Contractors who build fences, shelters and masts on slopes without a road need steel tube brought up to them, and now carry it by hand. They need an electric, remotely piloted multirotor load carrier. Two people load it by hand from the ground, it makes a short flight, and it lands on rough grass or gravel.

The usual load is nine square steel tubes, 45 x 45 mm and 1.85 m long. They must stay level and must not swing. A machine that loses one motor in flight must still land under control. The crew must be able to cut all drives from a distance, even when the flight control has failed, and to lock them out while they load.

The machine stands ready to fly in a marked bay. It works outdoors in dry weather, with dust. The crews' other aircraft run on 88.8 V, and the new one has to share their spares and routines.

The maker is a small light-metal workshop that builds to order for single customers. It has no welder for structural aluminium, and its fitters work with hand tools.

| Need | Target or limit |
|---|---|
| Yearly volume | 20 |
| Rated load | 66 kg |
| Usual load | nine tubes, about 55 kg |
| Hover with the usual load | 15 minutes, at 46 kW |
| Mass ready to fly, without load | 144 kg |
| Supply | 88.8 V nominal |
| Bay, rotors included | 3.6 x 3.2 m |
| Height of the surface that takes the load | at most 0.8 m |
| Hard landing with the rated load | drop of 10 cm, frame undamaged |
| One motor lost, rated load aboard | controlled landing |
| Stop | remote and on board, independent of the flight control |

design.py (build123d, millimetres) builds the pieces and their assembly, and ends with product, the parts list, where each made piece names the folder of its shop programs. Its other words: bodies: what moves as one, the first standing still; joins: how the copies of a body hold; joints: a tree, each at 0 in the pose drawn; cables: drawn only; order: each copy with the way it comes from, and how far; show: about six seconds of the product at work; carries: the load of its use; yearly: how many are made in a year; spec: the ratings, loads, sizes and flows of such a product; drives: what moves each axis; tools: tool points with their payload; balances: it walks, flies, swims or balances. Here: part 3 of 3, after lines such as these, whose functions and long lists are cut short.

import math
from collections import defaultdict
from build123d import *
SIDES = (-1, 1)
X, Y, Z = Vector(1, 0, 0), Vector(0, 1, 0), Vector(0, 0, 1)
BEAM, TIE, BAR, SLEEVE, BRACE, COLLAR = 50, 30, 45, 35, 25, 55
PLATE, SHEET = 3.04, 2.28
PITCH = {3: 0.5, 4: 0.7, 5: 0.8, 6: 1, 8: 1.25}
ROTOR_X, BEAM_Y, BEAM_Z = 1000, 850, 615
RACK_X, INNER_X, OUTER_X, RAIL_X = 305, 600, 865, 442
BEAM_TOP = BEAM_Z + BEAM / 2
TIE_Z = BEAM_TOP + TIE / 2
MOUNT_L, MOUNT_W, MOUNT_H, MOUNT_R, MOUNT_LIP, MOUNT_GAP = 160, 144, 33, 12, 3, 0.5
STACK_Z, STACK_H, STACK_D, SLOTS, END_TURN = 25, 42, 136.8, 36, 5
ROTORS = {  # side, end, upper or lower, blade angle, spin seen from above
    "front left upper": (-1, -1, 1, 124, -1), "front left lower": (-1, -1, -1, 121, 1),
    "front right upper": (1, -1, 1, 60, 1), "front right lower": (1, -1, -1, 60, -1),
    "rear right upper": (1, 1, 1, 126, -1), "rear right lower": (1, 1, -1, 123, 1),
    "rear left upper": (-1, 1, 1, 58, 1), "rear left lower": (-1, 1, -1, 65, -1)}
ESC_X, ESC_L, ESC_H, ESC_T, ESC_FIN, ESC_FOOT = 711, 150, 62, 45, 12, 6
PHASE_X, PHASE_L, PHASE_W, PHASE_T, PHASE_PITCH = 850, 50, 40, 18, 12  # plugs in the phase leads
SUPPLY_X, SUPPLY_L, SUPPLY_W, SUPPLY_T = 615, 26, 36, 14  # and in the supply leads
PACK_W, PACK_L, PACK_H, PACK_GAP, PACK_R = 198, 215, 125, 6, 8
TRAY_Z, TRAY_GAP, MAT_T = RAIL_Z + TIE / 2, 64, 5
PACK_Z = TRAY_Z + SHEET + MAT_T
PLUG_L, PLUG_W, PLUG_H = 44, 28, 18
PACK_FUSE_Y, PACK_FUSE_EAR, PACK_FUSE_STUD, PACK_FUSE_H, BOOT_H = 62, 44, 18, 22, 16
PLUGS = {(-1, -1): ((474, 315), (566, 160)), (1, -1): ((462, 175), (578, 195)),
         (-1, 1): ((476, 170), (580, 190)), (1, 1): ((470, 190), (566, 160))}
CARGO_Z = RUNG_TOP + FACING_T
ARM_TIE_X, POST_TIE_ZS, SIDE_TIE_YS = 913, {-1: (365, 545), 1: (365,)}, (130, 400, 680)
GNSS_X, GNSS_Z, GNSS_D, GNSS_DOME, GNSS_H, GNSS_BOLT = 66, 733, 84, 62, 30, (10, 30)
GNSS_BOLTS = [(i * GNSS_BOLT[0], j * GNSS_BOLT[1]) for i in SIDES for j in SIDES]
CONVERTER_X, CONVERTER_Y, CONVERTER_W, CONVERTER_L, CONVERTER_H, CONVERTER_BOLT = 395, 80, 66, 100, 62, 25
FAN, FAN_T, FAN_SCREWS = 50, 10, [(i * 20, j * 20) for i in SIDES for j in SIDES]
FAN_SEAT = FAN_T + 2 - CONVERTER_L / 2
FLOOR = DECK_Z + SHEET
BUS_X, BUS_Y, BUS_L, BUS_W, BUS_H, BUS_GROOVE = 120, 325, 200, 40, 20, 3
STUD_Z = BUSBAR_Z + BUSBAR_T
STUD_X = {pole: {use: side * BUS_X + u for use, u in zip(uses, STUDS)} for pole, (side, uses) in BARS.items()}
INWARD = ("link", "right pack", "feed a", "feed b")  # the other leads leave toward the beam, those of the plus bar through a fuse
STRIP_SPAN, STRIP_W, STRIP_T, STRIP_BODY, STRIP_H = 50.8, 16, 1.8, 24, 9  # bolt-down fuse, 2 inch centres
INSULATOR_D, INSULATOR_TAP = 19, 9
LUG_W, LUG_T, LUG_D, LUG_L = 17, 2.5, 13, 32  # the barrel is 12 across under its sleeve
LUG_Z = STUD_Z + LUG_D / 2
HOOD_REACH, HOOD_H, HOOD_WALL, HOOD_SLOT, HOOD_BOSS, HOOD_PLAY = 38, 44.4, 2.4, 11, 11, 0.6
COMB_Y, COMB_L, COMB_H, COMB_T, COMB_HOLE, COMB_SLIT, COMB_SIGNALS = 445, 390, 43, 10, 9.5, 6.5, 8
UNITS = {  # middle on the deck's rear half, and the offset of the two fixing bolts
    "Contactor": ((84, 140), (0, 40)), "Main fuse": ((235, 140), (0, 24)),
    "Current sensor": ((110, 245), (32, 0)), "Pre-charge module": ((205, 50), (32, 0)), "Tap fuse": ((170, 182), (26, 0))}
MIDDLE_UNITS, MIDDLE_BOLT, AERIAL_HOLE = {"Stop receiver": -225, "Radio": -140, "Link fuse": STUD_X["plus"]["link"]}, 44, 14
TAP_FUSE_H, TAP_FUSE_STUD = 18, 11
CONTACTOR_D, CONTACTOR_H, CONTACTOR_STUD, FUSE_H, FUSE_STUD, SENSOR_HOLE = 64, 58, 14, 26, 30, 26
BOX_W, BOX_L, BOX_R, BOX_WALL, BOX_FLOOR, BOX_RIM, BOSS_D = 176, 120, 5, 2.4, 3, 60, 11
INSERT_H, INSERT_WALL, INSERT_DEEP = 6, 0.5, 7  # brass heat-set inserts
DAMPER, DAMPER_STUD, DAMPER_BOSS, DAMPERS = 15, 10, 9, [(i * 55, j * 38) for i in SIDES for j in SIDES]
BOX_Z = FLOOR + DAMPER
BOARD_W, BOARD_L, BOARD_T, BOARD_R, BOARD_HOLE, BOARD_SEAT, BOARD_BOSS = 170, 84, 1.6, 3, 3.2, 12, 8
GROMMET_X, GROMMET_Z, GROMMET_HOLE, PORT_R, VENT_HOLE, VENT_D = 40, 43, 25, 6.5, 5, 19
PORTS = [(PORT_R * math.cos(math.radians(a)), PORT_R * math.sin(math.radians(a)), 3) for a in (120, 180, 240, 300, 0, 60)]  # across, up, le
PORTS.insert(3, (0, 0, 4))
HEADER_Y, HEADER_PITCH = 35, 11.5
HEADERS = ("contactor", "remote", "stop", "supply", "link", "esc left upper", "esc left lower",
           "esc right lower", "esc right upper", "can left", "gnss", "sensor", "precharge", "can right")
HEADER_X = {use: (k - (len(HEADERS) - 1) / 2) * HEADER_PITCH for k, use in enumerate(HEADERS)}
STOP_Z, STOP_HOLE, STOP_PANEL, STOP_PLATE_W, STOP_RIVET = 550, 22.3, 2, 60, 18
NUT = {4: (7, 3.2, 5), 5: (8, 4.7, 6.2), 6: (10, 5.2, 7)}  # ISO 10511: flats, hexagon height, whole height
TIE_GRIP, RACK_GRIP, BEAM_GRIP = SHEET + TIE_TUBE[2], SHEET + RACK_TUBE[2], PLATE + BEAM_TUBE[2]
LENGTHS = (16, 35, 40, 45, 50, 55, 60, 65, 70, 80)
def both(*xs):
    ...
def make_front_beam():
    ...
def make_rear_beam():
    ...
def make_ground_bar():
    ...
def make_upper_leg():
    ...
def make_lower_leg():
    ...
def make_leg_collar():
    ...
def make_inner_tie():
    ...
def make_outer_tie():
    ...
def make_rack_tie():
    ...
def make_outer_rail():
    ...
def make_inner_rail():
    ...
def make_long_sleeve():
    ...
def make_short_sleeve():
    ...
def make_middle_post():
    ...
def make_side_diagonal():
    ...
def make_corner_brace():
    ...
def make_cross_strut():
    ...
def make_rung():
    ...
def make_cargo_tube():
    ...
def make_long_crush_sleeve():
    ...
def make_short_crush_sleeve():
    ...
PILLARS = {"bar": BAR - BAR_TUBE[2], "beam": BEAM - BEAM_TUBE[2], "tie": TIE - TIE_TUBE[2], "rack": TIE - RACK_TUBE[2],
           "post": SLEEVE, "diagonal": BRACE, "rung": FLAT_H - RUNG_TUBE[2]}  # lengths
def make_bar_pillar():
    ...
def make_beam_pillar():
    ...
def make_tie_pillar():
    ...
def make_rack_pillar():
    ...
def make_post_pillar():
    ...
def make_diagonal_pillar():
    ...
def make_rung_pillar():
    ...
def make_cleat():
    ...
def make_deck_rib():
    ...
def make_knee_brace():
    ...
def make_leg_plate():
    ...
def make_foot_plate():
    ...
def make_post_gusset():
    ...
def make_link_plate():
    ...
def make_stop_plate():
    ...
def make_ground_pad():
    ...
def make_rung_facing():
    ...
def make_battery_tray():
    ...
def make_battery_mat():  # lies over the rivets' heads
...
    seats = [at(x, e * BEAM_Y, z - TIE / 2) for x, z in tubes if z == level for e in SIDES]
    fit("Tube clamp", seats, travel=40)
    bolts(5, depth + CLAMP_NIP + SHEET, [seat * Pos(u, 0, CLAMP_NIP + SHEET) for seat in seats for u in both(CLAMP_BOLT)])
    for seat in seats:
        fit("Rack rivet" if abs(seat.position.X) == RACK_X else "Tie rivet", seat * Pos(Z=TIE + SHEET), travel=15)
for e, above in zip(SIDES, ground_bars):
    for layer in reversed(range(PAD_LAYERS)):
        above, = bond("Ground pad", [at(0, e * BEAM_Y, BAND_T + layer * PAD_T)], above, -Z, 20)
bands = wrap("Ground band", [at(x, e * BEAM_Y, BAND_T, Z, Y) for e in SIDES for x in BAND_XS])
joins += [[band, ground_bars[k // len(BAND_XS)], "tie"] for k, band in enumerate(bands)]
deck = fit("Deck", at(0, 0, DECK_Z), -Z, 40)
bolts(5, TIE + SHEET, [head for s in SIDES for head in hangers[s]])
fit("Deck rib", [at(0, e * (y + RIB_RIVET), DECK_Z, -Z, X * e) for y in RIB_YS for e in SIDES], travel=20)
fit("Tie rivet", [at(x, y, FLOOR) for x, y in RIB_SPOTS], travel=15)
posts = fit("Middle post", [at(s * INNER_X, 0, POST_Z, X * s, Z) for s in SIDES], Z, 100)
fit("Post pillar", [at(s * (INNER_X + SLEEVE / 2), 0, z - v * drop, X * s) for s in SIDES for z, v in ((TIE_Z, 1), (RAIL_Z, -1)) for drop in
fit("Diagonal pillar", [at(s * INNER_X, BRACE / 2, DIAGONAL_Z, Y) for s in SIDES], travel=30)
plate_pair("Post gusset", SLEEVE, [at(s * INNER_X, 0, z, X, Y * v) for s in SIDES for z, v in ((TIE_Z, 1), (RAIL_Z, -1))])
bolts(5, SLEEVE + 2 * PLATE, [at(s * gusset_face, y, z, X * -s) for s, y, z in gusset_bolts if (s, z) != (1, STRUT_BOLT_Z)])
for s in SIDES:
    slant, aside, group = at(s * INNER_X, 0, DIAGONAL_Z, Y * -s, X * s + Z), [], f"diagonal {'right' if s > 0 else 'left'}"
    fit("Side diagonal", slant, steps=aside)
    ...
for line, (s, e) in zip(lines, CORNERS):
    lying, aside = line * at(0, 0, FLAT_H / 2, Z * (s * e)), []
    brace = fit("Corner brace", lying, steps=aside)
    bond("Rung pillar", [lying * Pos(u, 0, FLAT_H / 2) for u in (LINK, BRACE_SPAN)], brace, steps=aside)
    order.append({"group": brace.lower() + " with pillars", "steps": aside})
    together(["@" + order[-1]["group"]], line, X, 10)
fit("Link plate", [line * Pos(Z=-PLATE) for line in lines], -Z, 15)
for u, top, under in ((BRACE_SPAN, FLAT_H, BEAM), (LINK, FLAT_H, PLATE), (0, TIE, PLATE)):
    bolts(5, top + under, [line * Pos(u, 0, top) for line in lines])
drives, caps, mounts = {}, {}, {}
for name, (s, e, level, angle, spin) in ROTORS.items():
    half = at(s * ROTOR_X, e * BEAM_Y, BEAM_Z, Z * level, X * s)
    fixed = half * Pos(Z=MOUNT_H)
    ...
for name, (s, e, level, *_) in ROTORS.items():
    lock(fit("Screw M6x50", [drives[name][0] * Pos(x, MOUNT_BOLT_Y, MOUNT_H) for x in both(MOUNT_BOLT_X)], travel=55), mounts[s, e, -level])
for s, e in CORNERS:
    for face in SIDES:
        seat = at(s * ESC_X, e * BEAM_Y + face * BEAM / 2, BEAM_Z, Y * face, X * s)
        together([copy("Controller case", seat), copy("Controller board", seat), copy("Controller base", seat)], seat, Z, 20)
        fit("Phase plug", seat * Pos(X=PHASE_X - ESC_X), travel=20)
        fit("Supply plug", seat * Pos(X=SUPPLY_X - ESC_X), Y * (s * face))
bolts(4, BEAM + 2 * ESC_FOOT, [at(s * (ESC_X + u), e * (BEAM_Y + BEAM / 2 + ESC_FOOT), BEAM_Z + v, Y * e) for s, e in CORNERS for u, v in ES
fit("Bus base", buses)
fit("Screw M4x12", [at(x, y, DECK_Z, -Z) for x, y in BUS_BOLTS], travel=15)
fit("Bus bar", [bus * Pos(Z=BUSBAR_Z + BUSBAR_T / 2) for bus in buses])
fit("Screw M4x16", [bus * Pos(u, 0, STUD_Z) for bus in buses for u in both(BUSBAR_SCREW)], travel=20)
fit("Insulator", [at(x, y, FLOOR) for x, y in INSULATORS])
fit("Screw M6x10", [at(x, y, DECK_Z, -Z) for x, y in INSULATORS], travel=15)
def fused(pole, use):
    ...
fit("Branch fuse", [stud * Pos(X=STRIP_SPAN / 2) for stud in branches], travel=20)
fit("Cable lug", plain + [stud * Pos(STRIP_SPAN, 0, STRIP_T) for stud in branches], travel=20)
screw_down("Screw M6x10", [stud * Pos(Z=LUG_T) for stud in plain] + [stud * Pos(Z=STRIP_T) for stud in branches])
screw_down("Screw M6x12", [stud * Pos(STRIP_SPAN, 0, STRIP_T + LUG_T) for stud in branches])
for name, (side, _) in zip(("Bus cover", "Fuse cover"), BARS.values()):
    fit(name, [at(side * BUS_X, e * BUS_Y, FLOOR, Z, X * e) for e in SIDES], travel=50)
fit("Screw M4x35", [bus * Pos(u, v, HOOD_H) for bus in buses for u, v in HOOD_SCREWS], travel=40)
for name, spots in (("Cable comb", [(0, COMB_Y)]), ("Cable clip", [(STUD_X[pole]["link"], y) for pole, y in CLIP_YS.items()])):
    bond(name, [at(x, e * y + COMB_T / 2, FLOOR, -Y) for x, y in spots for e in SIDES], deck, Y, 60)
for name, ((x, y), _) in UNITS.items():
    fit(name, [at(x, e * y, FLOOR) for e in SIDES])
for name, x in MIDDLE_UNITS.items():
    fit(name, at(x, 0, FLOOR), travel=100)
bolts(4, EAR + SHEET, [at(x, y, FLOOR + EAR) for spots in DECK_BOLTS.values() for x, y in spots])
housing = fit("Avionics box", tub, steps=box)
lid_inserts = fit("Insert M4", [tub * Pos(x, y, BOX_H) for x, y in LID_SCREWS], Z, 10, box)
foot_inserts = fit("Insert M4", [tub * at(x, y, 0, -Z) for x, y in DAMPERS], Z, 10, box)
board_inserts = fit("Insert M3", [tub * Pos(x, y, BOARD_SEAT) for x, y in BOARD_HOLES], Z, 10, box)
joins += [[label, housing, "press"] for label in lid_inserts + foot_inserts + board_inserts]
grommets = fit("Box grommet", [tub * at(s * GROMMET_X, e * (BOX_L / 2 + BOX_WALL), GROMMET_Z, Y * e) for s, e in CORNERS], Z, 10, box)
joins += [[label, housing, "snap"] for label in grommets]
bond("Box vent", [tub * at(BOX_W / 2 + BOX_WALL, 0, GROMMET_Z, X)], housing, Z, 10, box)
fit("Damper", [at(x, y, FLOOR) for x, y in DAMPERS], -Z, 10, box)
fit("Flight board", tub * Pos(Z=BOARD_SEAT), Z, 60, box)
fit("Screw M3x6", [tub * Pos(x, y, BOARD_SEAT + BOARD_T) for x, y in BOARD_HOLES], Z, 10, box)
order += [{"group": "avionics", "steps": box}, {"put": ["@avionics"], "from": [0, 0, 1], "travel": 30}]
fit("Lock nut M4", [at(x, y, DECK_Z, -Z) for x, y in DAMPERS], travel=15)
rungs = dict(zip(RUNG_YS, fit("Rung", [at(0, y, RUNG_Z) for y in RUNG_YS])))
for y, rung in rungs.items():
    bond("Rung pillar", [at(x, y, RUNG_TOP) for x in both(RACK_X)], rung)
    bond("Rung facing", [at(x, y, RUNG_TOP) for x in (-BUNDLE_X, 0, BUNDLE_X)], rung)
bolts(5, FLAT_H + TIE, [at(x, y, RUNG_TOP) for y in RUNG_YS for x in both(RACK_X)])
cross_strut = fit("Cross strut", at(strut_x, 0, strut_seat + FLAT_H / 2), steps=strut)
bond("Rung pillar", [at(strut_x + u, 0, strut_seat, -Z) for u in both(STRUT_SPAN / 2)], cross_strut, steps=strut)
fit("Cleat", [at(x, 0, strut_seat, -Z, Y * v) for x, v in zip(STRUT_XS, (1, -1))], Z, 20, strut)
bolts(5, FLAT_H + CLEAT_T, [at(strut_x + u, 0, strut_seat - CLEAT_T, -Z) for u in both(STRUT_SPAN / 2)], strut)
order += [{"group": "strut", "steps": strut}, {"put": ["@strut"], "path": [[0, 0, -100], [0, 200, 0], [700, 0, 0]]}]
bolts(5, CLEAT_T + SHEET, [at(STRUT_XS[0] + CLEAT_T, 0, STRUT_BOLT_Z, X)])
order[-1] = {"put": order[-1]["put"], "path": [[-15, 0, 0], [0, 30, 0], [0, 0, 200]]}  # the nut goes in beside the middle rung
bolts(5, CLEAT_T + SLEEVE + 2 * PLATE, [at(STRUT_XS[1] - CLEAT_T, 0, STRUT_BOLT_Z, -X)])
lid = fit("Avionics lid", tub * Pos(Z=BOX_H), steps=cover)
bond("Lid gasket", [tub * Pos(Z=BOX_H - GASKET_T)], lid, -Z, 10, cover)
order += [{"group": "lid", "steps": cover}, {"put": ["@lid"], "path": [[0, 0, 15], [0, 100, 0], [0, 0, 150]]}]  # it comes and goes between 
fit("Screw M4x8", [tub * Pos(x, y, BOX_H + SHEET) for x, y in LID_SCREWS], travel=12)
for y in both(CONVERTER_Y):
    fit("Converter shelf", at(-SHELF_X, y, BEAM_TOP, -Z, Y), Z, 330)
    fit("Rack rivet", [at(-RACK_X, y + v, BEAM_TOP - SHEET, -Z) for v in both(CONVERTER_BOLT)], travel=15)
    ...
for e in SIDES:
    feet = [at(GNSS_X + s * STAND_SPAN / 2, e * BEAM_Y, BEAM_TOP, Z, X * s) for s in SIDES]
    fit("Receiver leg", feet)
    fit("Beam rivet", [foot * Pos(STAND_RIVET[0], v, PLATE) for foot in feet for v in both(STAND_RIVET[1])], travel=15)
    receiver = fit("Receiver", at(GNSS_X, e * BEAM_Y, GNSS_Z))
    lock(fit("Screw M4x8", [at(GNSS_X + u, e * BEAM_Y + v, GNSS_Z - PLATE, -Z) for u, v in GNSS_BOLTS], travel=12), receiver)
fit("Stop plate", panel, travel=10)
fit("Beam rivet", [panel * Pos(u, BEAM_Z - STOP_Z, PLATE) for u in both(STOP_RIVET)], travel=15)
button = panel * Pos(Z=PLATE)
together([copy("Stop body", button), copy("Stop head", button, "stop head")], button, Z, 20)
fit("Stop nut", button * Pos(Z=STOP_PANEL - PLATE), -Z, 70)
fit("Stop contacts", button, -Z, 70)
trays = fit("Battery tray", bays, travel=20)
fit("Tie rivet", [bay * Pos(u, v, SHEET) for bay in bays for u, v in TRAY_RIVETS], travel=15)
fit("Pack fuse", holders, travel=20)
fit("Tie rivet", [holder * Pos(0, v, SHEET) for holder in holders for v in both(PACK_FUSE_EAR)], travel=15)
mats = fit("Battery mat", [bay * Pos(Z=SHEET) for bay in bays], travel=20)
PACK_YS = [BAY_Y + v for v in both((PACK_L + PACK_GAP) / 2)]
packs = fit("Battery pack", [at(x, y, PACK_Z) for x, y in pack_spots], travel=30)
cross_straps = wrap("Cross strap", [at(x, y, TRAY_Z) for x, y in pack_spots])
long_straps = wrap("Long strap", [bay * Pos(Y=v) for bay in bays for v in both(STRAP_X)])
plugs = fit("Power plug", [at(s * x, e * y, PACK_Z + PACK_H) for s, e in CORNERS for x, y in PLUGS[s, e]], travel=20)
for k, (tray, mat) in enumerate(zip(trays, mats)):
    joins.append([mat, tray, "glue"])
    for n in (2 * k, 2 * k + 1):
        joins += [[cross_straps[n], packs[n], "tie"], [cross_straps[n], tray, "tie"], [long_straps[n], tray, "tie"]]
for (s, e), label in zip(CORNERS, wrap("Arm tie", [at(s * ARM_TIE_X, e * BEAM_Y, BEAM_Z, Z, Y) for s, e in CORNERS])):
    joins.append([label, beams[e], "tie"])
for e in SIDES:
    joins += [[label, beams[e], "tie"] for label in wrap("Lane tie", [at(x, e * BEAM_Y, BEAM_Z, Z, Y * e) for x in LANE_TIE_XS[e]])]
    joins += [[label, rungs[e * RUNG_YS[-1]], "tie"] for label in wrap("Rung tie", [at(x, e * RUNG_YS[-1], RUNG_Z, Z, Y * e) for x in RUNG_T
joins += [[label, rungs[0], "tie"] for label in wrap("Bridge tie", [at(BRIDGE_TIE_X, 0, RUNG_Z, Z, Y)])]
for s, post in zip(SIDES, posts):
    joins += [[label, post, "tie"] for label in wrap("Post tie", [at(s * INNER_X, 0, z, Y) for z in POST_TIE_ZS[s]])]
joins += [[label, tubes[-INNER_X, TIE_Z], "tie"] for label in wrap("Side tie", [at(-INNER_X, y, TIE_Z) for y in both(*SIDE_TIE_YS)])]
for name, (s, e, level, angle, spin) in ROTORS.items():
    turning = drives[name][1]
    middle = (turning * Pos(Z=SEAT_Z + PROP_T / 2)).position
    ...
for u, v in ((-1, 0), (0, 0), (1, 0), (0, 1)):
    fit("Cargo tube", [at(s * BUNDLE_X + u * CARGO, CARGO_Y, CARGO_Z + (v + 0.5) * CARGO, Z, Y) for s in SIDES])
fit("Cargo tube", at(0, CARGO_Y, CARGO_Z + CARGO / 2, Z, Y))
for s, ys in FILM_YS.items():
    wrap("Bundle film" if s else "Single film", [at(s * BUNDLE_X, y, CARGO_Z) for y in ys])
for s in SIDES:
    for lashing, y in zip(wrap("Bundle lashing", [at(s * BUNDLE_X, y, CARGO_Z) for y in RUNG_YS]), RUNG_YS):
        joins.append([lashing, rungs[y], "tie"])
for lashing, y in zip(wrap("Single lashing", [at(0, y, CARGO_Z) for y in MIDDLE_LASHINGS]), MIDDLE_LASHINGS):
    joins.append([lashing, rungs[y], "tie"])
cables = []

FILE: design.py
def lay(d, colour, *corners):
    """A cable along straight runs, bent to four diameters at each corner."""
    points = [Vector(p) for p in corners]
    runs = [b - a for a, b in zip(points, points[1:])]
    marks = [(points[0], runs[0])]
    for k, (a, b) in enumerate(zip(runs, runs[1:])):
        reach = min(max(4 * d * math.tan(math.radians(a.get_angle(b)) / 2), 2 * d),
                    a.length * (0.5 if k else 1), b.length * (0.5 if k < len(runs) - 2 else 1))
        marks += [(points[k + 1] - a.normalized() * reach, a), (points[k + 1] + b.normalized() * reach, b)]
    marks.append((points[-1], runs[-1]))
    marks = [m for m, before in zip(marks, [None, *marks]) if not before or (m[0] - before[0]).length > 0.5]
    cables.append({"d": d, "finish": f"{colour} rubber",
                   "through": [["frame", [round(v, 1) for v in p], [round(v, 3) for v in way.normalized()]] for p, way in marks]})


def port(use):
    """Where a signal lead passes its grommet: x and z."""
    side, slot = divmod(HEADERS.index(use), len(PORTS))
    return SIDES[side] * GROMMET_X + PORTS[slot][0], BOX_Z + GROMMET_Z + PORTS[slot][1]


def to_header(use, end, run=25):
    """The last run of a signal lead: from run outside the box, through its port and down to its header."""
    x, z = port(use)
    fan = [(x, end * (BOX_L / 2 - 9), z)] if abs(x - HEADER_X[use]) > 1 else []
    return [(x, end * (BOX_L / 2 + run), z), *fan, *[(HEADER_X[use], end * HEADER_Y, h) for h in (z, BOX_Z + BOARD_SEAT + BOARD_T)]]


def from_side(x, use, end, run):
    """The same for a lead that comes along the box's wall from x."""
    return [(x, end * (BOX_L / 2 + run), port(use)[1]), *to_header(use, end, run)]


def to_lug(pole, use, end):
    """The last run of a power lead, into its lug."""
    runs = (-HOOD_REACH - 45, -LUG_L) if use in INWARD else (COMB_Y - BUS_Y + 50, LUG_L + STRIP_SPAN * fused(pole, use))
    return [(STUD_X[pole][use], end * (BUS_Y + run), FLOOR + LUG_Z + lift) for run, lift in zip(runs, (0, STRIP_T * fused(pole, use)))]


def through_comb(side, angle, end):
    """The run of a signal lead through one of the comb's two middle holes, at its angle in the bundle, and down to the deck."""
    u, v, _ = radial(angle) * 2.8
    return [(side * COMB_SIGNALS + u, end * y, FLOOR + z + v) for y, z in ((COMB_Y + 30, LUG_Z), (COMB_Y - 30, LUG_Z), (BUS_Y, 8), (BUS_Y - 130, 8))]


def on_unit(name, end, u, v, z):
    x, y = UNITS[name][0]
    return (x + u, end * (y + v), FLOOR + z)


COLOUR = {"plus": "red", "minus": "black"}
for name, (s, e, level, _, _) in ROTORS.items():
    face = level  # the controller on the beam's outer face drives the upper motor
    use = name.split(" ", 1)[1]

    def beside(x, v, z):
        return Vector(s * x, e * (BEAM_Y + v), BEAM_Z + z)

    hole_x, hole_v = ROTOR_X + LEAD_SPOTS[1][0], LEAD_SPOTS[1][1]
    for d, v, z, pin, du, dv in ((7, 35, 9, 1, -4.2, 0), (7, 35, 1, 0, 2.1, -3.7), (7, 35, -7, -1, 2.1, 3.7), (2.5, 43, 1, 0.5, 6.8, 0)):
        contact = (face * min(v, 40), level * pin * PHASE_PITCH)
        lay(d, "black", beside(ESC_X + ESC_L / 2, *contact), beside(PHASE_X - PHASE_L / 2, *contact))
        lay(d, "black", beside(PHASE_X + PHASE_L / 2, *contact), beside(PHASE_X + PHASE_L / 2 + 10, *contact),
            beside(ARM_TIE_X - 3, face * v, level * z), beside(ROTOR_X - MOUNT_L / 2 + 15, face * v, level * z),
            beside(hole_x + du, face * (hole_v + dv), level * z), beside(hole_x + du, face * (hole_v + dv), level * (MOUNT_H + 12)),
            beside(hole_x + du - 1.5, face * (hole_v + dv + 2.5), level * (MOUNT_H + STACK_Z - END_TURN)))
    lane = -46 if face > 0 else -57
    near, far = ("minus", "plus")[::-s]  # the lead to the farther bar lies on top
    out = face * (BEAM + SUPPLY_T) / 2
    for pole, d, z, drop in ((far, 9, 3, 5 * s - 4), (near, 9, -10, -19), ("signal", 3, 12, 10)):
        lay(d, COLOUR.get(pole, "white"), beside(ESC_X - ESC_L / 2, out, z), beside(SUPPLY_X + SUPPLY_L / 2, out, z))
        way = [beside(SUPPLY_X - SUPPLY_L / 2, out, z), beside(SUPPLY_X - SUPPLY_L / 2 - 16, out, z)]
        if face > 0:
            sag = -44 + z
            way += [beside(545, out + 8, sag), beside(480, lane, sag), beside(400, lane, drop)]
        else:
            way += [beside(520, lane, drop)]
        if pole == "signal":
            comb_run = through_comb(s, 90 + s * face * 45, e)
            lay(d, "white", *way, (comb_run[0][0], way[-1].Y, way[-1].Z), *comb_run, *to_header("esc " + use, e, 45))
        else:
            x = STUD_X[pole][use]
            lay(d, COLOUR[pole], *way, (x, way[-1].Y, way[-1].Z), (x, e * (BEAM_Y - 130), way[-1].Z), (x, e * (BEAM_Y - 230), FLOOR + LUG_Z), *to_lug(pole, use, e))

PLUG_Z = PACK_Z + PACK_H + PLUG_H / 2
PINS = {"plus": (9, -6, 0), "minus": (9, 6, 0), "can": (3, 0, 5)}  # diameter of the lead, and its place in the plug
for s, e in CORNERS:
    (ax, ay), (bx, by) = PLUGS[s, e]

    def out_of(x, y, pole, *runs):
        return [(s * (x + PINS[pole][1]), e * (y - run), PLUG_Z + PINS[pole][2]) for run in runs]

    for (x, y), start in (((ax, ay), PACK_YS[1] - 30), ((bx, by), PACK_YS[0] + 90)):
        for pole, (d, u, _) in PINS.items():
            lay(d, COLOUR.get(pole, "black"), (s * (x + u), e * start, PACK_Z + PACK_H), *out_of(x, y, pole, y - start + 35, -PLUG_L / 2))
    lay(3, "black", *[(s * x, e * y, PLUG_Z) for x, y in ((ax + PLUG_W / 2, ay), (ax + PLUG_W, ay), (bx - PLUG_W, by), (bx - PLUG_W / 2, by))])
    for x, y, pole, stud in ((ax, ay, "plus", PACK_FUSE_STUD), (bx, by, "minus", -PACK_FUSE_STUD)):
        boot = Vector(s * RAIL_X, e * (PACK_FUSE_Y + stud), TRAY_Z + PACK_FUSE_H + BOOT_H)
        lay(9, COLOUR[pole], *out_of(x, y, pole, PLUG_L / 2, y - PACK_FUSE_Y - stud / 2 - 15), boot + Z * 45, boot)
    for pole, d, x, y, post_x, post_y in (("minus", 10, ax, ay, INNER_X - 6, 32), ("plus", 10, bx, by, INNER_X + 6, 32), ("can", 3, bx, by, INNER_X, 41)):
        way = [*out_of(x, y, pole, PLUG_L / 2, PLUG_L / 2 + (15 if pole == "can" else 30)), (s * post_x, e * post_y, PLUG_Z + 75)]
        k = ("minus", "plus", "can").index(pole)
        if s > 0:  # over the rack tie to the deck
            cross, over = e * (30 + 11 * k), TIE_Z + TIE / 2 + 8
            way += [(post_x, e * post_y, 485), (INNER_X - 42, cross, 545), (INNER_X - 42, cross, TIE_Z + 8), (RACK_X + 110, cross, TIE_Z + 8), (RACK_X + 50, cross, over)]
            lug = to_lug("minus", "right pack", e)[1]
            way += {"minus": [(215, cross, over), (215, e * 215, TIE_Z), (lug[0], e * 215, lug[2]), lug],
                    "plus": [(UNITS["Main fuse"][0][0], cross, over), on_unit("Main fuse", e, FUSE_STUD, -45, FUSE_H + 8), on_unit("Main fuse", e, FUSE_STUD, -10, FUSE_H + 8)],
                    "can": [(268, cross, over), (268, cross, FLOOR + 12), (245, e * 82, FLOOR + 12), (215, e * 82, FLOOR + 12), *from_side(130, "can right", e, 22)]}[pole]
        else:  # under the side tie and along the beam
            under, lane = BEAM_TOP - 9, e * (BEAM_Y - {"plus": 70, "minus": 81, "can": 92}[pole])
            way += [(-post_x, e * post_y, under - 9 * (pole == "can")), (-post_x, lane, under - 9 * (pole == "can"))]
            x = {"minus": STUD_X["minus"]["left pack"], "plus": UNITS["Main fuse"][0][0] + FUSE_STUD, "can": 0}[pole]
            way += [(x, lane, under - 9 * (pole == "can"))]
            way += {"minus": [(x, e * (BEAM_Y - 200), under), *to_lug("minus", "left pack", e)],
                    "plus": [(x, e * BUS_Y, under), on_unit("Main fuse", e, FUSE_STUD, 45, FUSE_H + 8), on_unit("Main fuse", e, FUSE_STUD, 10, FUSE_H + 8)],
                    "can": [(x, e * (BEAM_Y - 200), FLOOR + LUG_Z), *through_comb(1, 225, e), *to_header("can left", e, 45)]}[pole]
        lay(d, COLOUR.get(pole, "black"), *way)

lay(10, "black", to_lug("minus", "link", -1)[1], to_lug("minus", "link", 1)[1])

for e in SIDES:
    lay(10, "red", (MIDDLE_UNITS["Link fuse"], e * (PACK_FUSE_STUD + 9), FLOOR + LUG_Z), to_lug("plus", "link", e)[1])
    stud = CONTACTOR_H + 8
    for use, v in zip(("feed a", "feed b"), both(5)):
        lay(10, "red", on_unit("Main fuse", e, -FUSE_STUD - 9, v, FUSE_H + 8), on_unit("Main fuse", e, -FUSE_STUD - 32, v, FUSE_H + 8),
            on_unit("Contactor", e, CONTACTOR_STUD + 30, v, stud), on_unit("Contactor", e, CONTACTOR_STUD + 9, v, stud))
        lay(10, "red", on_unit("Contactor", e, v - CONTACTOR_STUD, 9, stud), on_unit("Contactor", e, v - CONTACTOR_STUD, 42 - v / 2, stud),
            on_unit("Current sensor", e, v, -28 - v / 2, LUG_Z), on_unit("Current sensor", e, v, 12, LUG_Z), (STUD_X["plus"][use], e * (BUS_Y - LUG_L - 12), FLOOR + LUG_Z), to_lug("plus", use, e)[1])
    lay(3, "red", on_unit("Pre-charge module", e, -24, -7, 20), on_unit("Pre-charge module", e, -45, -7, 20), on_unit("Pre-charge module", e, -65, 30, stud),
        on_unit("Contactor", e, -CONTACTOR_STUD, -40, stud), on_unit("Contactor", e, -CONTACTOR_STUD, -10, stud))
    lay(3, "red", on_unit("Pre-charge module", e, -10, 0, 26), on_unit("Pre-charge module", e, -10, 0, 85),
        on_unit("Tap fuse", e, -TAP_FUSE_STUD, -4, 85), on_unit("Tap fuse", e, -TAP_FUSE_STUD, -4, TAP_FUSE_H))
    lay(4, "red", on_unit("Main fuse", e, -FUSE_STUD, 0, FUSE_H + BOOT_H), on_unit("Main fuse", e, -FUSE_STUD, 0, 65),
        on_unit("Tap fuse", e, TAP_FUSE_STUD, 0, 65), on_unit("Tap fuse", e, TAP_FUSE_STUD, 0, TAP_FUSE_H))
    lay(3, "black", on_unit("Contactor", e, -CONTACTOR_D / 2, 0, 25), (-25, e * 140, FLOOR + 22), (-62, e * 140, FLOOR + 30), (-62, e * 140, FLOOR + 70), *to_header("contactor", e, 30))
    lay(3, "black", on_unit("Current sensor", e, -23, 0, 20), on_unit("Current sensor", e, -67, 0, 20), (port("sensor")[0], e * 190, FLOOR + 20), *to_header("sensor", e, 45))
    lay(3, "black", on_unit("Pre-charge module", e, -14, 18, 18), on_unit("Pre-charge module", e, -14, 38, 18), *from_side(130, "precharge", e, 28))
    lay(4, "white", (GNSS_X, e * BEAM_Y, GNSS_Z), (GNSS_X, e * BEAM_Y, TIE_Z), (GNSS_X, e * (BEAM_Y - 130), TIE_Z), *through_comb(1, 315, e), *to_header("gnss", e, 45))
    for name, use, run in (("Radio", "link", 36), ("Stop receiver", "remote", 22)):
        x = MIDDLE_UNITS[name] + 12
        lay(3, "black", (x, e * 35, FLOOR + 14), (x, e * 52, FLOOR + 14), *from_side(x, use, e, run))
    # the converter's leads rise over the left rack tie
    inner, over = -CONVERTER_X + CONVERTER_W / 2, TIE_Z + TIE / 2 + 6
    tap = on_unit("Tap fuse", e, -TAP_FUSE_STUD, 4, 100)
    lay(4, "red", (inner, e * (CONVERTER_Y + 30), over), (-RACK_X + 50, e * (CONVERTER_Y + 30), over), (-140, *tap[1:]), tap, on_unit("Tap fuse", e, -TAP_FUSE_STUD, 4, TAP_FUSE_H))
    x = STUD_X["minus"]["link"]  # its return is crimped into the link's lug
    lay(4, "black", (inner, e * (CONVERTER_Y + 40), over), (-RACK_X + 45, e * (CONVERTER_Y + 40), over), (x - 25, e * 200, FLOOR + LUG_Z - 8),
        (x, e * 250, FLOOR + LUG_Z - 8), (x, e * (BUS_Y - LUG_L), FLOOR + LUG_Z - 6))
    lay(4, "red", (inner, e * (CONVERTER_Y + 20), over), (-RACK_X + 50, e * (CONVERTER_Y + 20), over), *from_side(-150, "supply", e, 44))
    # one lead from each contact of the stop button; the front one passes the box on its left
    comb_run = through_comb(-1, 270 + e * 45, 1)
    way = [(comb_run[0][0], BEAM_Y + BEAM / 2 + PLATE - 47, STOP_Z), (comb_run[0][0], BEAM_Y - 120, STOP_Z), *comb_run]
    if e < 0:
        way += [(-106, 120, FLOOR + 8), (-106, -125, FLOOR + 8), (port("stop")[0], -150, FLOOR + 25)]
    lay(3, "black", *way, *to_header("stop", e, 20))

# ---------------------------------------------------------------- pieces

EXTRUDED, FOLDED = "aluminium 6061-T6", "aluminium 5052-H32"
BLACK, RED, ANODISED, BRIGHT = "#2c2e32 paint", "#d8323f paint", "#26282b anodised", "aluminium"


def made(name, material=EXTRUDED, finish=BLACK, **more):
    return {name: {"folder": name.lower().replace(" ", "_"), "material": material, "finish": finish, **more}}


def bought(name, sold_as, material, finish, grams=None, **more):
    return {name: {"bought": sold_as, "material": material, "finish": finish, **({"grams": grams} if grams else {}), **more}}


def thread(d, start, end, male=False, pitch=None):
    return {"male": male, "d": d, "pitch": pitch or PITCH[d], "from": list(start), "to": list(end)}


SCREWS = {"Screw M3x6": ("ISO7380", 3, 6), "Screw M3x10": ("ISO10642", 3, 10), "Screw M3x16": ("ISO7380", 3, 16),
          "Screw M4x8": ("ISO7380", 4, 8), "Screw M4x12": ("ISO7380", 4, 12), "Screw M4x16": ("ISO4762", 4, 16), "Screw M4x35": ("ISO4762", 4, 35),
          "Screw M6x10": ("ISO7380", 6, 10), "Screw M6x12": ("ISO7380", 6, 12), "Screw M6x20": ("ISO10642", 6, 20), "Screw M6x35": ("ISO4762", 6, 35),
          "Screw M6x50": ("ISO4762", 6, 50), "Screw M8x16": ("ISO7380", 8, 16),
          **{f"Bolt M{d}x{n}": ("ISO4762" if d == 4 or n == 80 else "ISO7380", d, n) for d in NUT for n in LENGTHS if f"Bolt M{d}x{n}" in places}}
MOTOR_KIT = "frameless outer-rotor motor 137 x 42, 36 slots, 42 poles, 43 rpm/V, 100 V 175 A, with thermistor"
CONTROLLER = "brushless speed controller 24S 100.8 V 200 A, opto-isolated throttle and enable, isolated CAN, finned, potted"
CONVERTER = "isolated DC-DC converter 60-120 V to 12 V 10 A, fused, with fan 12 V 1 W"
RIVETS = {"Tie rivet": 10, "Rack rivet": 10, "Beam rivet": 12}
STOP_BUTTON = "emergency stop button 22 mm, 30 mm head, twist release, 2 NC, IP67, potted contacts with two leads"
pieces = {}
for entry in (
        *map(made, ("Front beam", "Rear beam", "Ground bar", "Upper leg", "Lower leg", "Leg collar", "Inner tie", "Outer tie", "Rack tie", "Outer rail",
                    "Inner rail", "Long sleeve", "Short sleeve", "Middle post", "Side diagonal", "Corner brace", "Cross strut", "Rung")),
        *(made(name, finish=ANODISED) for name in ("Cleat", "Knee brace", "Leg plate", "Foot plate", "Post gusset", "Link plate", "Stop plate",
                                                   "Mount half", "Motor base", "Stator hub", "Rotor cap", "Pressure plate", "Deck rib")),
        *(made(f"{kind.title()} pillar", finish=BRIGHT) for kind in PILLARS),
        made("Red inner tie", finish=RED, folder="inner_tie"), made("Red outer tie", finish=RED, folder="outer_tie"),
        *(made(name, finish=BRIGHT) for name in ("Beam insert", "Long crush sleeve", "Short crush sleeve", "Inner spacer")),
        *(made(name, FOLDED, ANODISED) for name in ("Tube clamp", "Battery tray", "Deck", "Converter shelf")),
        *(made(name, FOLDED, BRIGHT) for name in ("Receiver leg", "Avionics lid")),
        made("Rotor ring", "mild steel S235"), made("Rotor shaft", "alloy steel 42CrMo4", "nickel"), made("Retainer", "steel C45", "zinc steel"),
        made("Ground pad", "foam", "#9b9a94 rubber"),
        *(made(name, "foam", "black rubber") for name in ("Battery mat", "Lid gasket")),
        *(made(name, "rubber EPDM", "black rubber") for name in ("Cable comb", "Cable clip", "Rung facing")),
        made("Bus bar", "copper", "tin"), made("Bus base", "phenolic laminate", "#6b4226 plastic"),
        *(made(name, "ASA", "dark grey plastic") for name in ("Bus cover", "Fuse cover")), made("Avionics box", "ASA", "light grey paint"),
        made("Flight board", "FR4", "green plastic"),
        bought("Stator stack", MOTOR_KIT, "laminated silicon steel", "steel", 1184), bought("Stator winding", MOTOR_KIT, "copper", "copper", 590),
        bought("Magnet ring", MOTOR_KIT, "neodymium magnets in a cage", "nickel", 344),
        {f"{kind} {race} ring": {"bought": f"BEARING {size}"} for kind, size in (("Locating", 6204), ("Floating", 6004)) for race in ("outer", "inner")},
        bought("Wave washer", "wave spring washer for bearing 6004, 41.6 x 35 x 0.5, 75 N", "spring steel", "bright steel", 1.6, flexible=True),
        bought("Propeller CW", "carbon propeller 47 x 20, clockwise", "carbon laminate on foam", "#5c5e6a plastic", 450),
        bought("Propeller CCW", "carbon propeller 47 x 20, anticlockwise", "carbon laminate on foam", "#5c5e6a plastic", 450),
        bought("Phase plug", "keyed three-pole plug and socket, 8 mm contacts, 200 A, with two signal pins", "PA6", "black plastic", 60),
        bought("Supply plug", "keyed two-pole plug and socket, 8 mm contacts, 200 A, with five signal pins", "PA6", "#b02a35 plastic", 30),
        bought("Controller case", CONTROLLER, "aluminium", "#1f2124 paint", 450), bought("Controller board", CONTROLLER, "FR4", "green plastic", 220),
        bought("Controller base", CONTROLLER, "aluminium", "#1f2124 paint", 30),
        bought("Battery pack", "lithium polymer battery pack 12S 44.4 V 36 Ah, with protection board, thermistor and monitor on isolated CAN", "cells in a PVC sleeve", "#1559c9 plastic", 8100),
        bought("Power plug", "anti-spark plug and socket, 8 mm contacts, 300 A, with signal pins", "PA6", "#f2b25c plastic", 55),
        bought("Long strap", "hook-and-loop strap 20 x 1300", "webbing", "black fabric", 30, flexible=True),
        bought("Cross strap", "hook-and-loop strap 20 x 850", "webbing", "black fabric", 20, flexible=True),
        bought("Ground band", "cloth tape 50 wide", "fabric", "#3f7563 fabric", 8, flexible=True),
        bought("Bundle lashing", "nylon cable tie 4.8 x 500, 220 N", "PA6", "black plastic", 3, flexible=True),
        *(bought(name, "nylon cable tie 4.8 x 370, 220 N", "PA6", "black plastic", 2, flexible=True)
          for name in ("Single lashing", "Arm tie", "Lane tie", "Post tie", "Side tie", "Rung tie", "Bridge tie")),
        bought("Cargo tube", "galvanised steel tube 45 x 45 x 2.5, the load", "mild steel S235", "#d3dae2 paint", prop=True),
        *(bought(name, "stretch film, wound on the load", "LDPE", "#eef1f6 plastic", grams, flexible=True, prop=True) for name, grams in (("Bundle film", 22), ("Single film", 10))),
        bought("Receiver", "RTK GNSS receiver with antenna, for a moving-baseline pair, two serial ports, 5 V 0.2 A", "ASA", "#f3ead0 plastic", 90, threads=[thread(4, (u, v, 0), (u, v, 7)) for u, v in GNSS_BOLTS]),
        bought("Converter", CONVERTER, "aluminium", "aluminium", 420,
               threads=[*(thread(4, (0, v, 0), (0, v, 8)) for v in both(CONVERTER_BOLT)),
                        *(thread(3, (u, FAN_SEAT, CONVERTER_H / 2 + v), (u, FAN_SEAT + 8, CONVERTER_H / 2 + v)) for u, v in FAN_SCREWS)]),
        bought("Converter grille", CONVERTER, "PA6", "black plastic", 20),
        bought("Contactor", "sealed DC contactor 500 A, 700 A for 120 s, auxiliary contact, coil 12 V with economiser, 3.8 A to close and 2 W to hold", "PA6-GF30", "black plastic", 430),
        bought("Main fuse", "fuse 600 A 125 V DC in covered holder", "PA6-GF30", "black plastic", 180),
        *(bought(name, "fuse 300 A 125 V DC in covered holder", "PA6-GF30", "black plastic", 110) for name in ("Pack fuse", "Link fuse")),
        bought("Branch fuse", "bolt-down fuse 200 A 125 V DC, 50.8 centres", "tinned copper in a ceramic body", "tin", 20),
        bought("Insulator", "standoff insulator 19 x 25, two M6 inserts, 600 V", "polyester moulding compound", "#8c2a22 plastic", 18,
               threads=[thread(6, (0, 0, z), (0, 0, abs(z - INSULATOR_TAP))) for z in (0, STUD_Z)]),
        bought("Tap fuse", "fuse 5 A 125 V DC in covered holder", "PA6-GF30", "black plastic", 15),
        bought("Spring washer", "conical spring washer DIN 6796 for M6, 14 x 6.4 x 1.5", "spring steel", "zinc steel", 1.4),
        bought("Current sensor", "Hall current sensor 800 A, 5 V", "PBT-GF30", "blue plastic", 60),
        bought("Pre-charge module", "pre-charge relay with 47 ohm 50 W resistor and an isolated contact that closes at 95% of the pack voltage, coil 12 V 0.4 W", "aluminium", "aluminium", 80),
        bought("Radio", "2.4 GHz command and telemetry radio with aerial, 5 V 0.5 A", "aluminium", "dark grey paint", 85),
        bought("Stop receiver", "868 MHz remote stop receiver with aerial, two NC relays 5 A that open on a coded command, two supplies 12 V 1 W, IP67",
               "ASA", "yellow plastic", 110),
        bought("Cable lug", "tube cable lug 25-35 mm2, M6, with heat-shrink sleeve on its barrel", "copper", "tin", 15),
        bought("Damper", "silicone gel mount 15 x 15 M4, studs 6 and 10 mm, 2 N/mm along and 0.7 N/mm across", "silicone gel on steel plates", "#c9d3d8 rubber", 7,
               threads=[thread(4, (0, 0, 0), (0, 0, -DAMPER_STUD), True), thread(4, (0, 0, DAMPER), (0, 0, DAMPER + INSERT_H), True)]),
        bought("Box grommet", "split sealing grommet for a 25 mm hole, 2.4 mm panel, for one 4 mm and six 3 mm leads, IP65", "rubber", "black rubber", 4, flexible=True),
        bought("Box vent", "membrane vent 19 mm on an adhesive polyester ring, IP67", "PET", "white plastic", 0.1),
        bought("Motor grommet", "rubber sleeve grommet for a 20 mm hole, 20 x 16.5, 9 mm panel", "rubber", "black rubber", 2, flexible=True),
        bought("Stop body", STOP_BUTTON, "PA6", "black plastic", 14, threads=[thread(22, (0, 0, -13), (0, 0, -0.5), True, 1.5)]),
        bought("Stop head", STOP_BUTTON, "PA6", "red plastic", 9), bought("Stop contacts", STOP_BUTTON, "PA6", "grey plastic", 28),
        bought("Stop nut", STOP_BUTTON, "PA6", "grey plastic", 4, threads=[thread(22, (0, 0, -STOP_PANEL - 6), (0, 0, -STOP_PANEL), False, 1.5)]),
        *(bought(name, f"dome-head blind rivet 4.8 x {length}, aluminium with steel mandrel, ISO 15977", "aluminium AlMg3.5", "aluminium", 1.2, set=True)
          for name, length in RIVETS.items()),
        {name: {"bought": f"{standard} M{d}x{length}"} for name, (standard, d, length) in SCREWS.items()},
        {f"Insert M{d}": {"bought": f"INSERT M{d}x{INSERT_H}"} for d in (3, 4)},
        {f"Lock nut M{d}": {"bought": f"ISO10511 M{d}"} for d in NUT}):
    pieces.update(entry)


def copies(name, piece):
    return [place * piece for place in places[name]]


def screws(name):
    return copies(name, make_screw(*SCREWS[name]))


if __name__ == "__main__":
    assembly = Compound(children=[
        *copies("Ground bar", make_ground_bar()),  # Ground bar
        *copies("Lower leg", make_lower_leg()),  # Lower leg
        *copies("Short crush sleeve", make_short_crush_sleeve()),  # Short crush sleeve
        *copies("Foot plate", make_foot_plate()),  # Foot plate
        *copies("Upper leg", make_upper_leg()),  # Upper leg
        *copies("Leg collar", make_leg_collar()),  # Leg collar
        *copies("Front beam", make_front_beam()),  # Front beam
        *copies("Rear beam", make_rear_beam()),  # Rear beam
        *copies("Long crush sleeve", make_long_crush_sleeve()),  # Long crush sleeve
        *copies("Leg plate", make_leg_plate()),  # Leg plate
        *copies("Knee brace", make_knee_brace()),  # Knee brace
        *copies("Beam insert", make_beam_insert()),  # Beam insert
        *copies("Bar pillar", make_bar_pillar()),  # Bar pillar
        *copies("Beam pillar", make_beam_pillar()),  # Beam pillar
        *copies("Tie pillar", make_tie_pillar()),  # Tie pillar
        *copies("Rack pillar", make_rack_pillar()),  # Rack pillar
        *copies("Post pillar", make_post_pillar()),  # Post pillar
        *copies("Diagonal pillar", make_diagonal_pillar()),  # Diagonal pillar
        *copies("Rung pillar", make_rung_pillar()),  # Rung pillar
        *copies("Outer rail", make_outer_rail()),  # Outer rail
        *copies("Inner rail", make_inner_rail()),  # Inner rail
        *copies("Long sleeve", make_long_sleeve()),  # Long sleeve
        *copies("Inner tie", make_inner_tie()),  # Inner tie
        *copies("Red inner tie", make_inner_tie()),  # Red inner tie
        *copies("Outer tie", make_outer_tie()),  # Outer tie
        *copies("Short sleeve", make_short_sleeve()),  # Short sleeve
        *copies("Red outer tie", make_outer_tie()),  # Red outer tie
        *copies("Rack tie", make_rack_tie()),  # Rack tie
        *copies("Tube clamp", make_tube_clamp()),  # Tube clamp
        *copies("Ground pad", make_ground_pad()),  # Ground pad
        *copies("Ground band", make_ground_band()),  # Ground band
        *copies("Deck", make_deck()),  # Deck
        *copies("Deck rib", make_deck_rib()),  # Deck rib
        *copies("Middle post", make_middle_post()),  # Middle post
        *copies("Post gusset", make_post_gusset()),  # Post gusset
        *copies("Cleat", make_cleat()),  # Cleat
        *copies("Cross strut", make_cross_strut()),  # Cross strut
        *copies("Side diagonal", make_side_diagonal()),  # Side diagonal
        *copies("Link plate", make_link_plate()),  # Link plate
        *copies("Corner brace", make_corner_brace()),  # Corner brace
        *copies("Rotor cap", make_rotor_cap()),  # Rotor cap
        *copies("Rotor shaft", make_rotor_shaft()),  # Rotor shaft
        *copies("Rotor ring", make_rotor_ring()),  # Rotor ring
        *copies("Magnet ring", make_magnet_ring()),  # Magnet ring
        *copies("Stator hub", make_stator_hub()),  # Stator hub
        *copies("Wave washer", make_wave_washer()),  # Wave washer
        *copies("Floating outer ring", make_floating_outer_ring()),  # Floating outer ring
        *copies("Floating inner ring", make_floating_inner_ring()),  # Floating inner ring
        *copies("Locating outer ring", make_locating_outer_ring()),  # Locating outer ring
        *copies("Locating inner ring", make_locating_inner_ring()),  # Locating inner ring
        *copies("Inner spacer", make_inner_spacer()),  # Inner spacer
        *copies("Stator stack", make_stator_stack()),  # Stator stack
        *copies("Stator winding", make_stator_winding()),  # Stator winding
        *copies("Retainer", make_retainer()),  # Retainer
        *copies("Motor base", make_motor_base()),  # Motor base
        *copies("Mount half", make_mount_half()),  # Mount half
        *copies("Controller case", make_controller_case()),  # Controller case
        *copies("Controller board", make_controller_board()),  # Controller board
        *copies("Controller base", make_controller_base()),  # Controller base
        *copies("Phase plug", make_phase_plug()),  # Phase plug
        *copies("Supply plug", make_supply_plug()),  # Supply plug
        *copies("Bus base", make_bus_base()),  # Bus base
        *copies("Bus bar", make_bus_bar()),  # Bus bar
        *copies("Insulator", make_insulator()),  # Insulator
        *copies("Branch fuse", make_branch_fuse()),  # Branch fuse
        *copies("Cable lug", make_cable_lug()),  # Cable lug
        *copies("Spring washer", make_spring_washer()),  # Spring washer
        *copies("Bus cover", make_bus_cover()),  # Bus cover
        *copies("Fuse cover", make_fuse_cover()),  # Fuse cover
        *copies("Cable comb", make_cable_comb()),  # Cable comb
        *copies("Cable clip", make_cable_clip()),  # Cable clip
        *copies("Contactor", make_contactor()),  # Contactor
        *copies("Main fuse", make_main_fuse()),  # Main fuse
        *copies("Tap fuse", make_tap_fuse()),  # Tap fuse
        *copies("Pack fuse", make_pack_fuse()),  # Pack fuse
        *copies("Link fuse", make_link_fuse()),  # Link fuse
        *copies("Current sensor", make_current_sensor()),  # Current sensor
        *copies("Pre-charge module", make_precharge_module()),  # Pre-charge module
        *copies("Radio", make_radio()),  # Radio
        *copies("Stop receiver", make_radio()),  # Stop receiver
        *copies("Damper", make_damper()),  # Damper
        *copies("Avionics box", make_avionics_box()),  # Avionics box
        *copies("Insert M3", make_insert(3)),  # Insert M3
        *copies("Insert M4", make_insert(4)),  # Insert M4
        *copies("Box vent", make_box_vent()),  # Box vent
        *copies("Box grommet", make_box_grommet()),  # Box grommet
        *copies("Motor grommet", make_motor_grommet()),  # Motor grommet
        *copies("Flight board", make_flight_board()),  # Flight board
        *copies("Avionics lid", make_avionics_lid()),  # Avionics lid
        *copies("Lid gasket", make_lid_gasket()),  # Lid gasket
        *copies("Converter shelf", make_converter_shelf()),  # Converter shelf
        *copies("Converter", make_converter()),  # Converter
        *copies("Converter grille", make_converter_grille()),  # Converter grille
        *copies("Receiver leg", make_receiver_leg()),  # Receiver leg
        *copies("Receiver", make_receiver()),  # Receiver
        *copies("Stop plate", make_stop_plate()),  # Stop plate
        *copies("Stop body", make_stop_body()),  # Stop body
        *copies("Stop head", make_stop_head()),  # Stop head
        *copies("Stop nut", make_stop_nut()),  # Stop nut
        *copies("Stop contacts", make_stop_contacts()),  # Stop contacts
        *copies("Rung", make_rung()),  # Rung
        *copies("Rung facing", make_rung_facing()),  # Rung facing
        *copies("Battery tray", make_battery_tray()),  # Battery tray
        *copies("Battery mat", make_battery_mat()),  # Battery mat
        *copies("Battery pack", make_battery_pack()),  # Battery pack
        *copies("Cross strap", make_cross_strap()),  # Cross strap
        *copies("Long strap", make_long_strap()),  # Long strap
        *copies("Power plug", make_power_plug()),  # Power plug
        *copies("Propeller CW", make_propeller_cw()),  # Propeller CW
        *copies("Pressure plate", make_pressure_plate()),  # Pressure plate
        *copies("Propeller CCW", make_propeller_ccw()),  # Propeller CCW
        *copies("Cargo tube", make_cargo_tube()),  # Cargo tube
        *copies("Bundle lashing", make_bundle_lashing()),  # Bundle lashing
        *copies("Single lashing", make_single_lashing()),  # Single lashing
        *copies("Bundle film", make_bundle_film()),  # Bundle film
        *copies("Single film", make_single_film()),  # Single film
        *copies("Arm tie", make_arm_tie()),  # Arm tie
        *copies("Post tie", make_post_tie()),  # Post tie
        *copies("Side tie", make_side_tie()),  # Side tie
        *copies("Lane tie", make_lane_tie()),  # Lane tie
        *copies("Rung tie", make_rung_tie()),  # Rung tie
        *copies("Bridge tie", make_bridge_tie()),  # Bridge tie
        *screws("Bolt M4x16"),  # Bolt M4x16
        *screws("Bolt M4x70"),  # Bolt M4x70
        *screws("Bolt M5x16"),  # Bolt M5x16
        *screws("Bolt M5x35"),  # Bolt M5x35
        *screws("Bolt M5x40"),  # Bolt M5x40
        *screws("Bolt M5x45"),  # Bolt M5x45
        *screws("Bolt M5x50"),  # Bolt M5x50
        *screws("Bolt M5x55"),  # Bolt M5x55
        *screws("Bolt M5x60"),  # Bolt M5x60
        *screws("Bolt M5x80"),  # Bolt M5x80
        *screws("Bolt M6x60"),  # Bolt M6x60
        *screws("Bolt M6x65"),  # Bolt M6x65
        *copies("Lock nut M4", make_lock_nut(4)),  # Lock nut M4
        *copies("Lock nut M5", make_lock_nut(5)),  # Lock nut M5
        *copies("Lock nut M6", make_lock_nut(6)),  # Lock nut M6
        *copies("Beam rivet", make_rivet(BEAM_GRIP)),  # Beam rivet
        *copies("Tie rivet", make_rivet(TIE_GRIP)),  # Tie rivet
        *copies("Rack rivet", make_rivet(RACK_GRIP)),  # Rack rivet
        *screws("Screw M3x10"),  # Screw M3x10
        *screws("Screw M3x16"),  # Screw M3x16
        *screws("Screw M3x6"),  # Screw M3x6
        *screws("Screw M4x12"),  # Screw M4x12
        *screws("Screw M4x16"),  # Screw M4x16
        *screws("Screw M4x35"),  # Screw M4x35
        *screws("Screw M4x8"),  # Screw M4x8
        *screws("Screw M6x10"),  # Screw M6x10
        *screws("Screw M6x12"),  # Screw M6x12
        *screws("Screw M6x20"),  # Screw M6x20
        *screws("Screw M6x35"),  # Screw M6x35
        *screws("Screw M6x50"),  # Screw M6x50
        *screws("Screw M8x16"),  # Screw M8x16
    ])

# Its pieces weigh 165 kg and its harness 12.5, so that with the rated load it takes off at 243 kg. An upper rotor then needs 21.3 N m
# at 2420 rpm to hover, 85% of the motor's continuous 25. The peak of 35 N m gives 3940 N of thrust in all, 1.65 times the weight;
# with one motor out, the others need 28.4 N m until it has landed.
TOP_SPEED = 3134 * 6  # degrees a second

product = {
    "name": "Coaxial eight-rotor load carrier",
    "yearly": 20,
    "pieces": pieces,
    "bodies": {"frame": [], **bodies},
    "joins": joins,
    "joints": [*({"name": name, "type": "hinge", "on": "frame", "moves": name, "at": list(drives[name][1].position), "axis": [0, 0, spin]}
                 for name, (*_, spin) in ROTORS.items()),
               {"name": "stop", "type": "slide", "on": "frame", "moves": "stop head", "at": list(button.position), "axis": [0, -1, 0], "range": [0, 5]}],
    "drives": [{"joint": name, "by": [stack, magnets], "rated": 25, "peak": 35, "speed": TOP_SPEED} for name, (*_, stack, magnets) in drives.items()],
    "tools": [{"on": rungs[0], "at": [0, 0, CARGO_Z], "payload_kg": 66}],
    "balances": True,
    "carries": [{"on": list(rungs.values()), "newtons": 1100}],  # the rated load at full thrust
    "cables": cables,
    "order": order,
    "show": [{"move": {name: 180 for name in ROTORS}, "seconds": 1.5},
             {"move": {name: 900 for name in ROTORS}, "seconds": 1.5, "steady": True},
             {"move": {name: 3600 for name in ROTORS}, "seconds": 3, "steady": True}],
    "spec": {"grams": 144000, "volts": 88.8, "watts": 46000, "run_hours": 0.25},
}
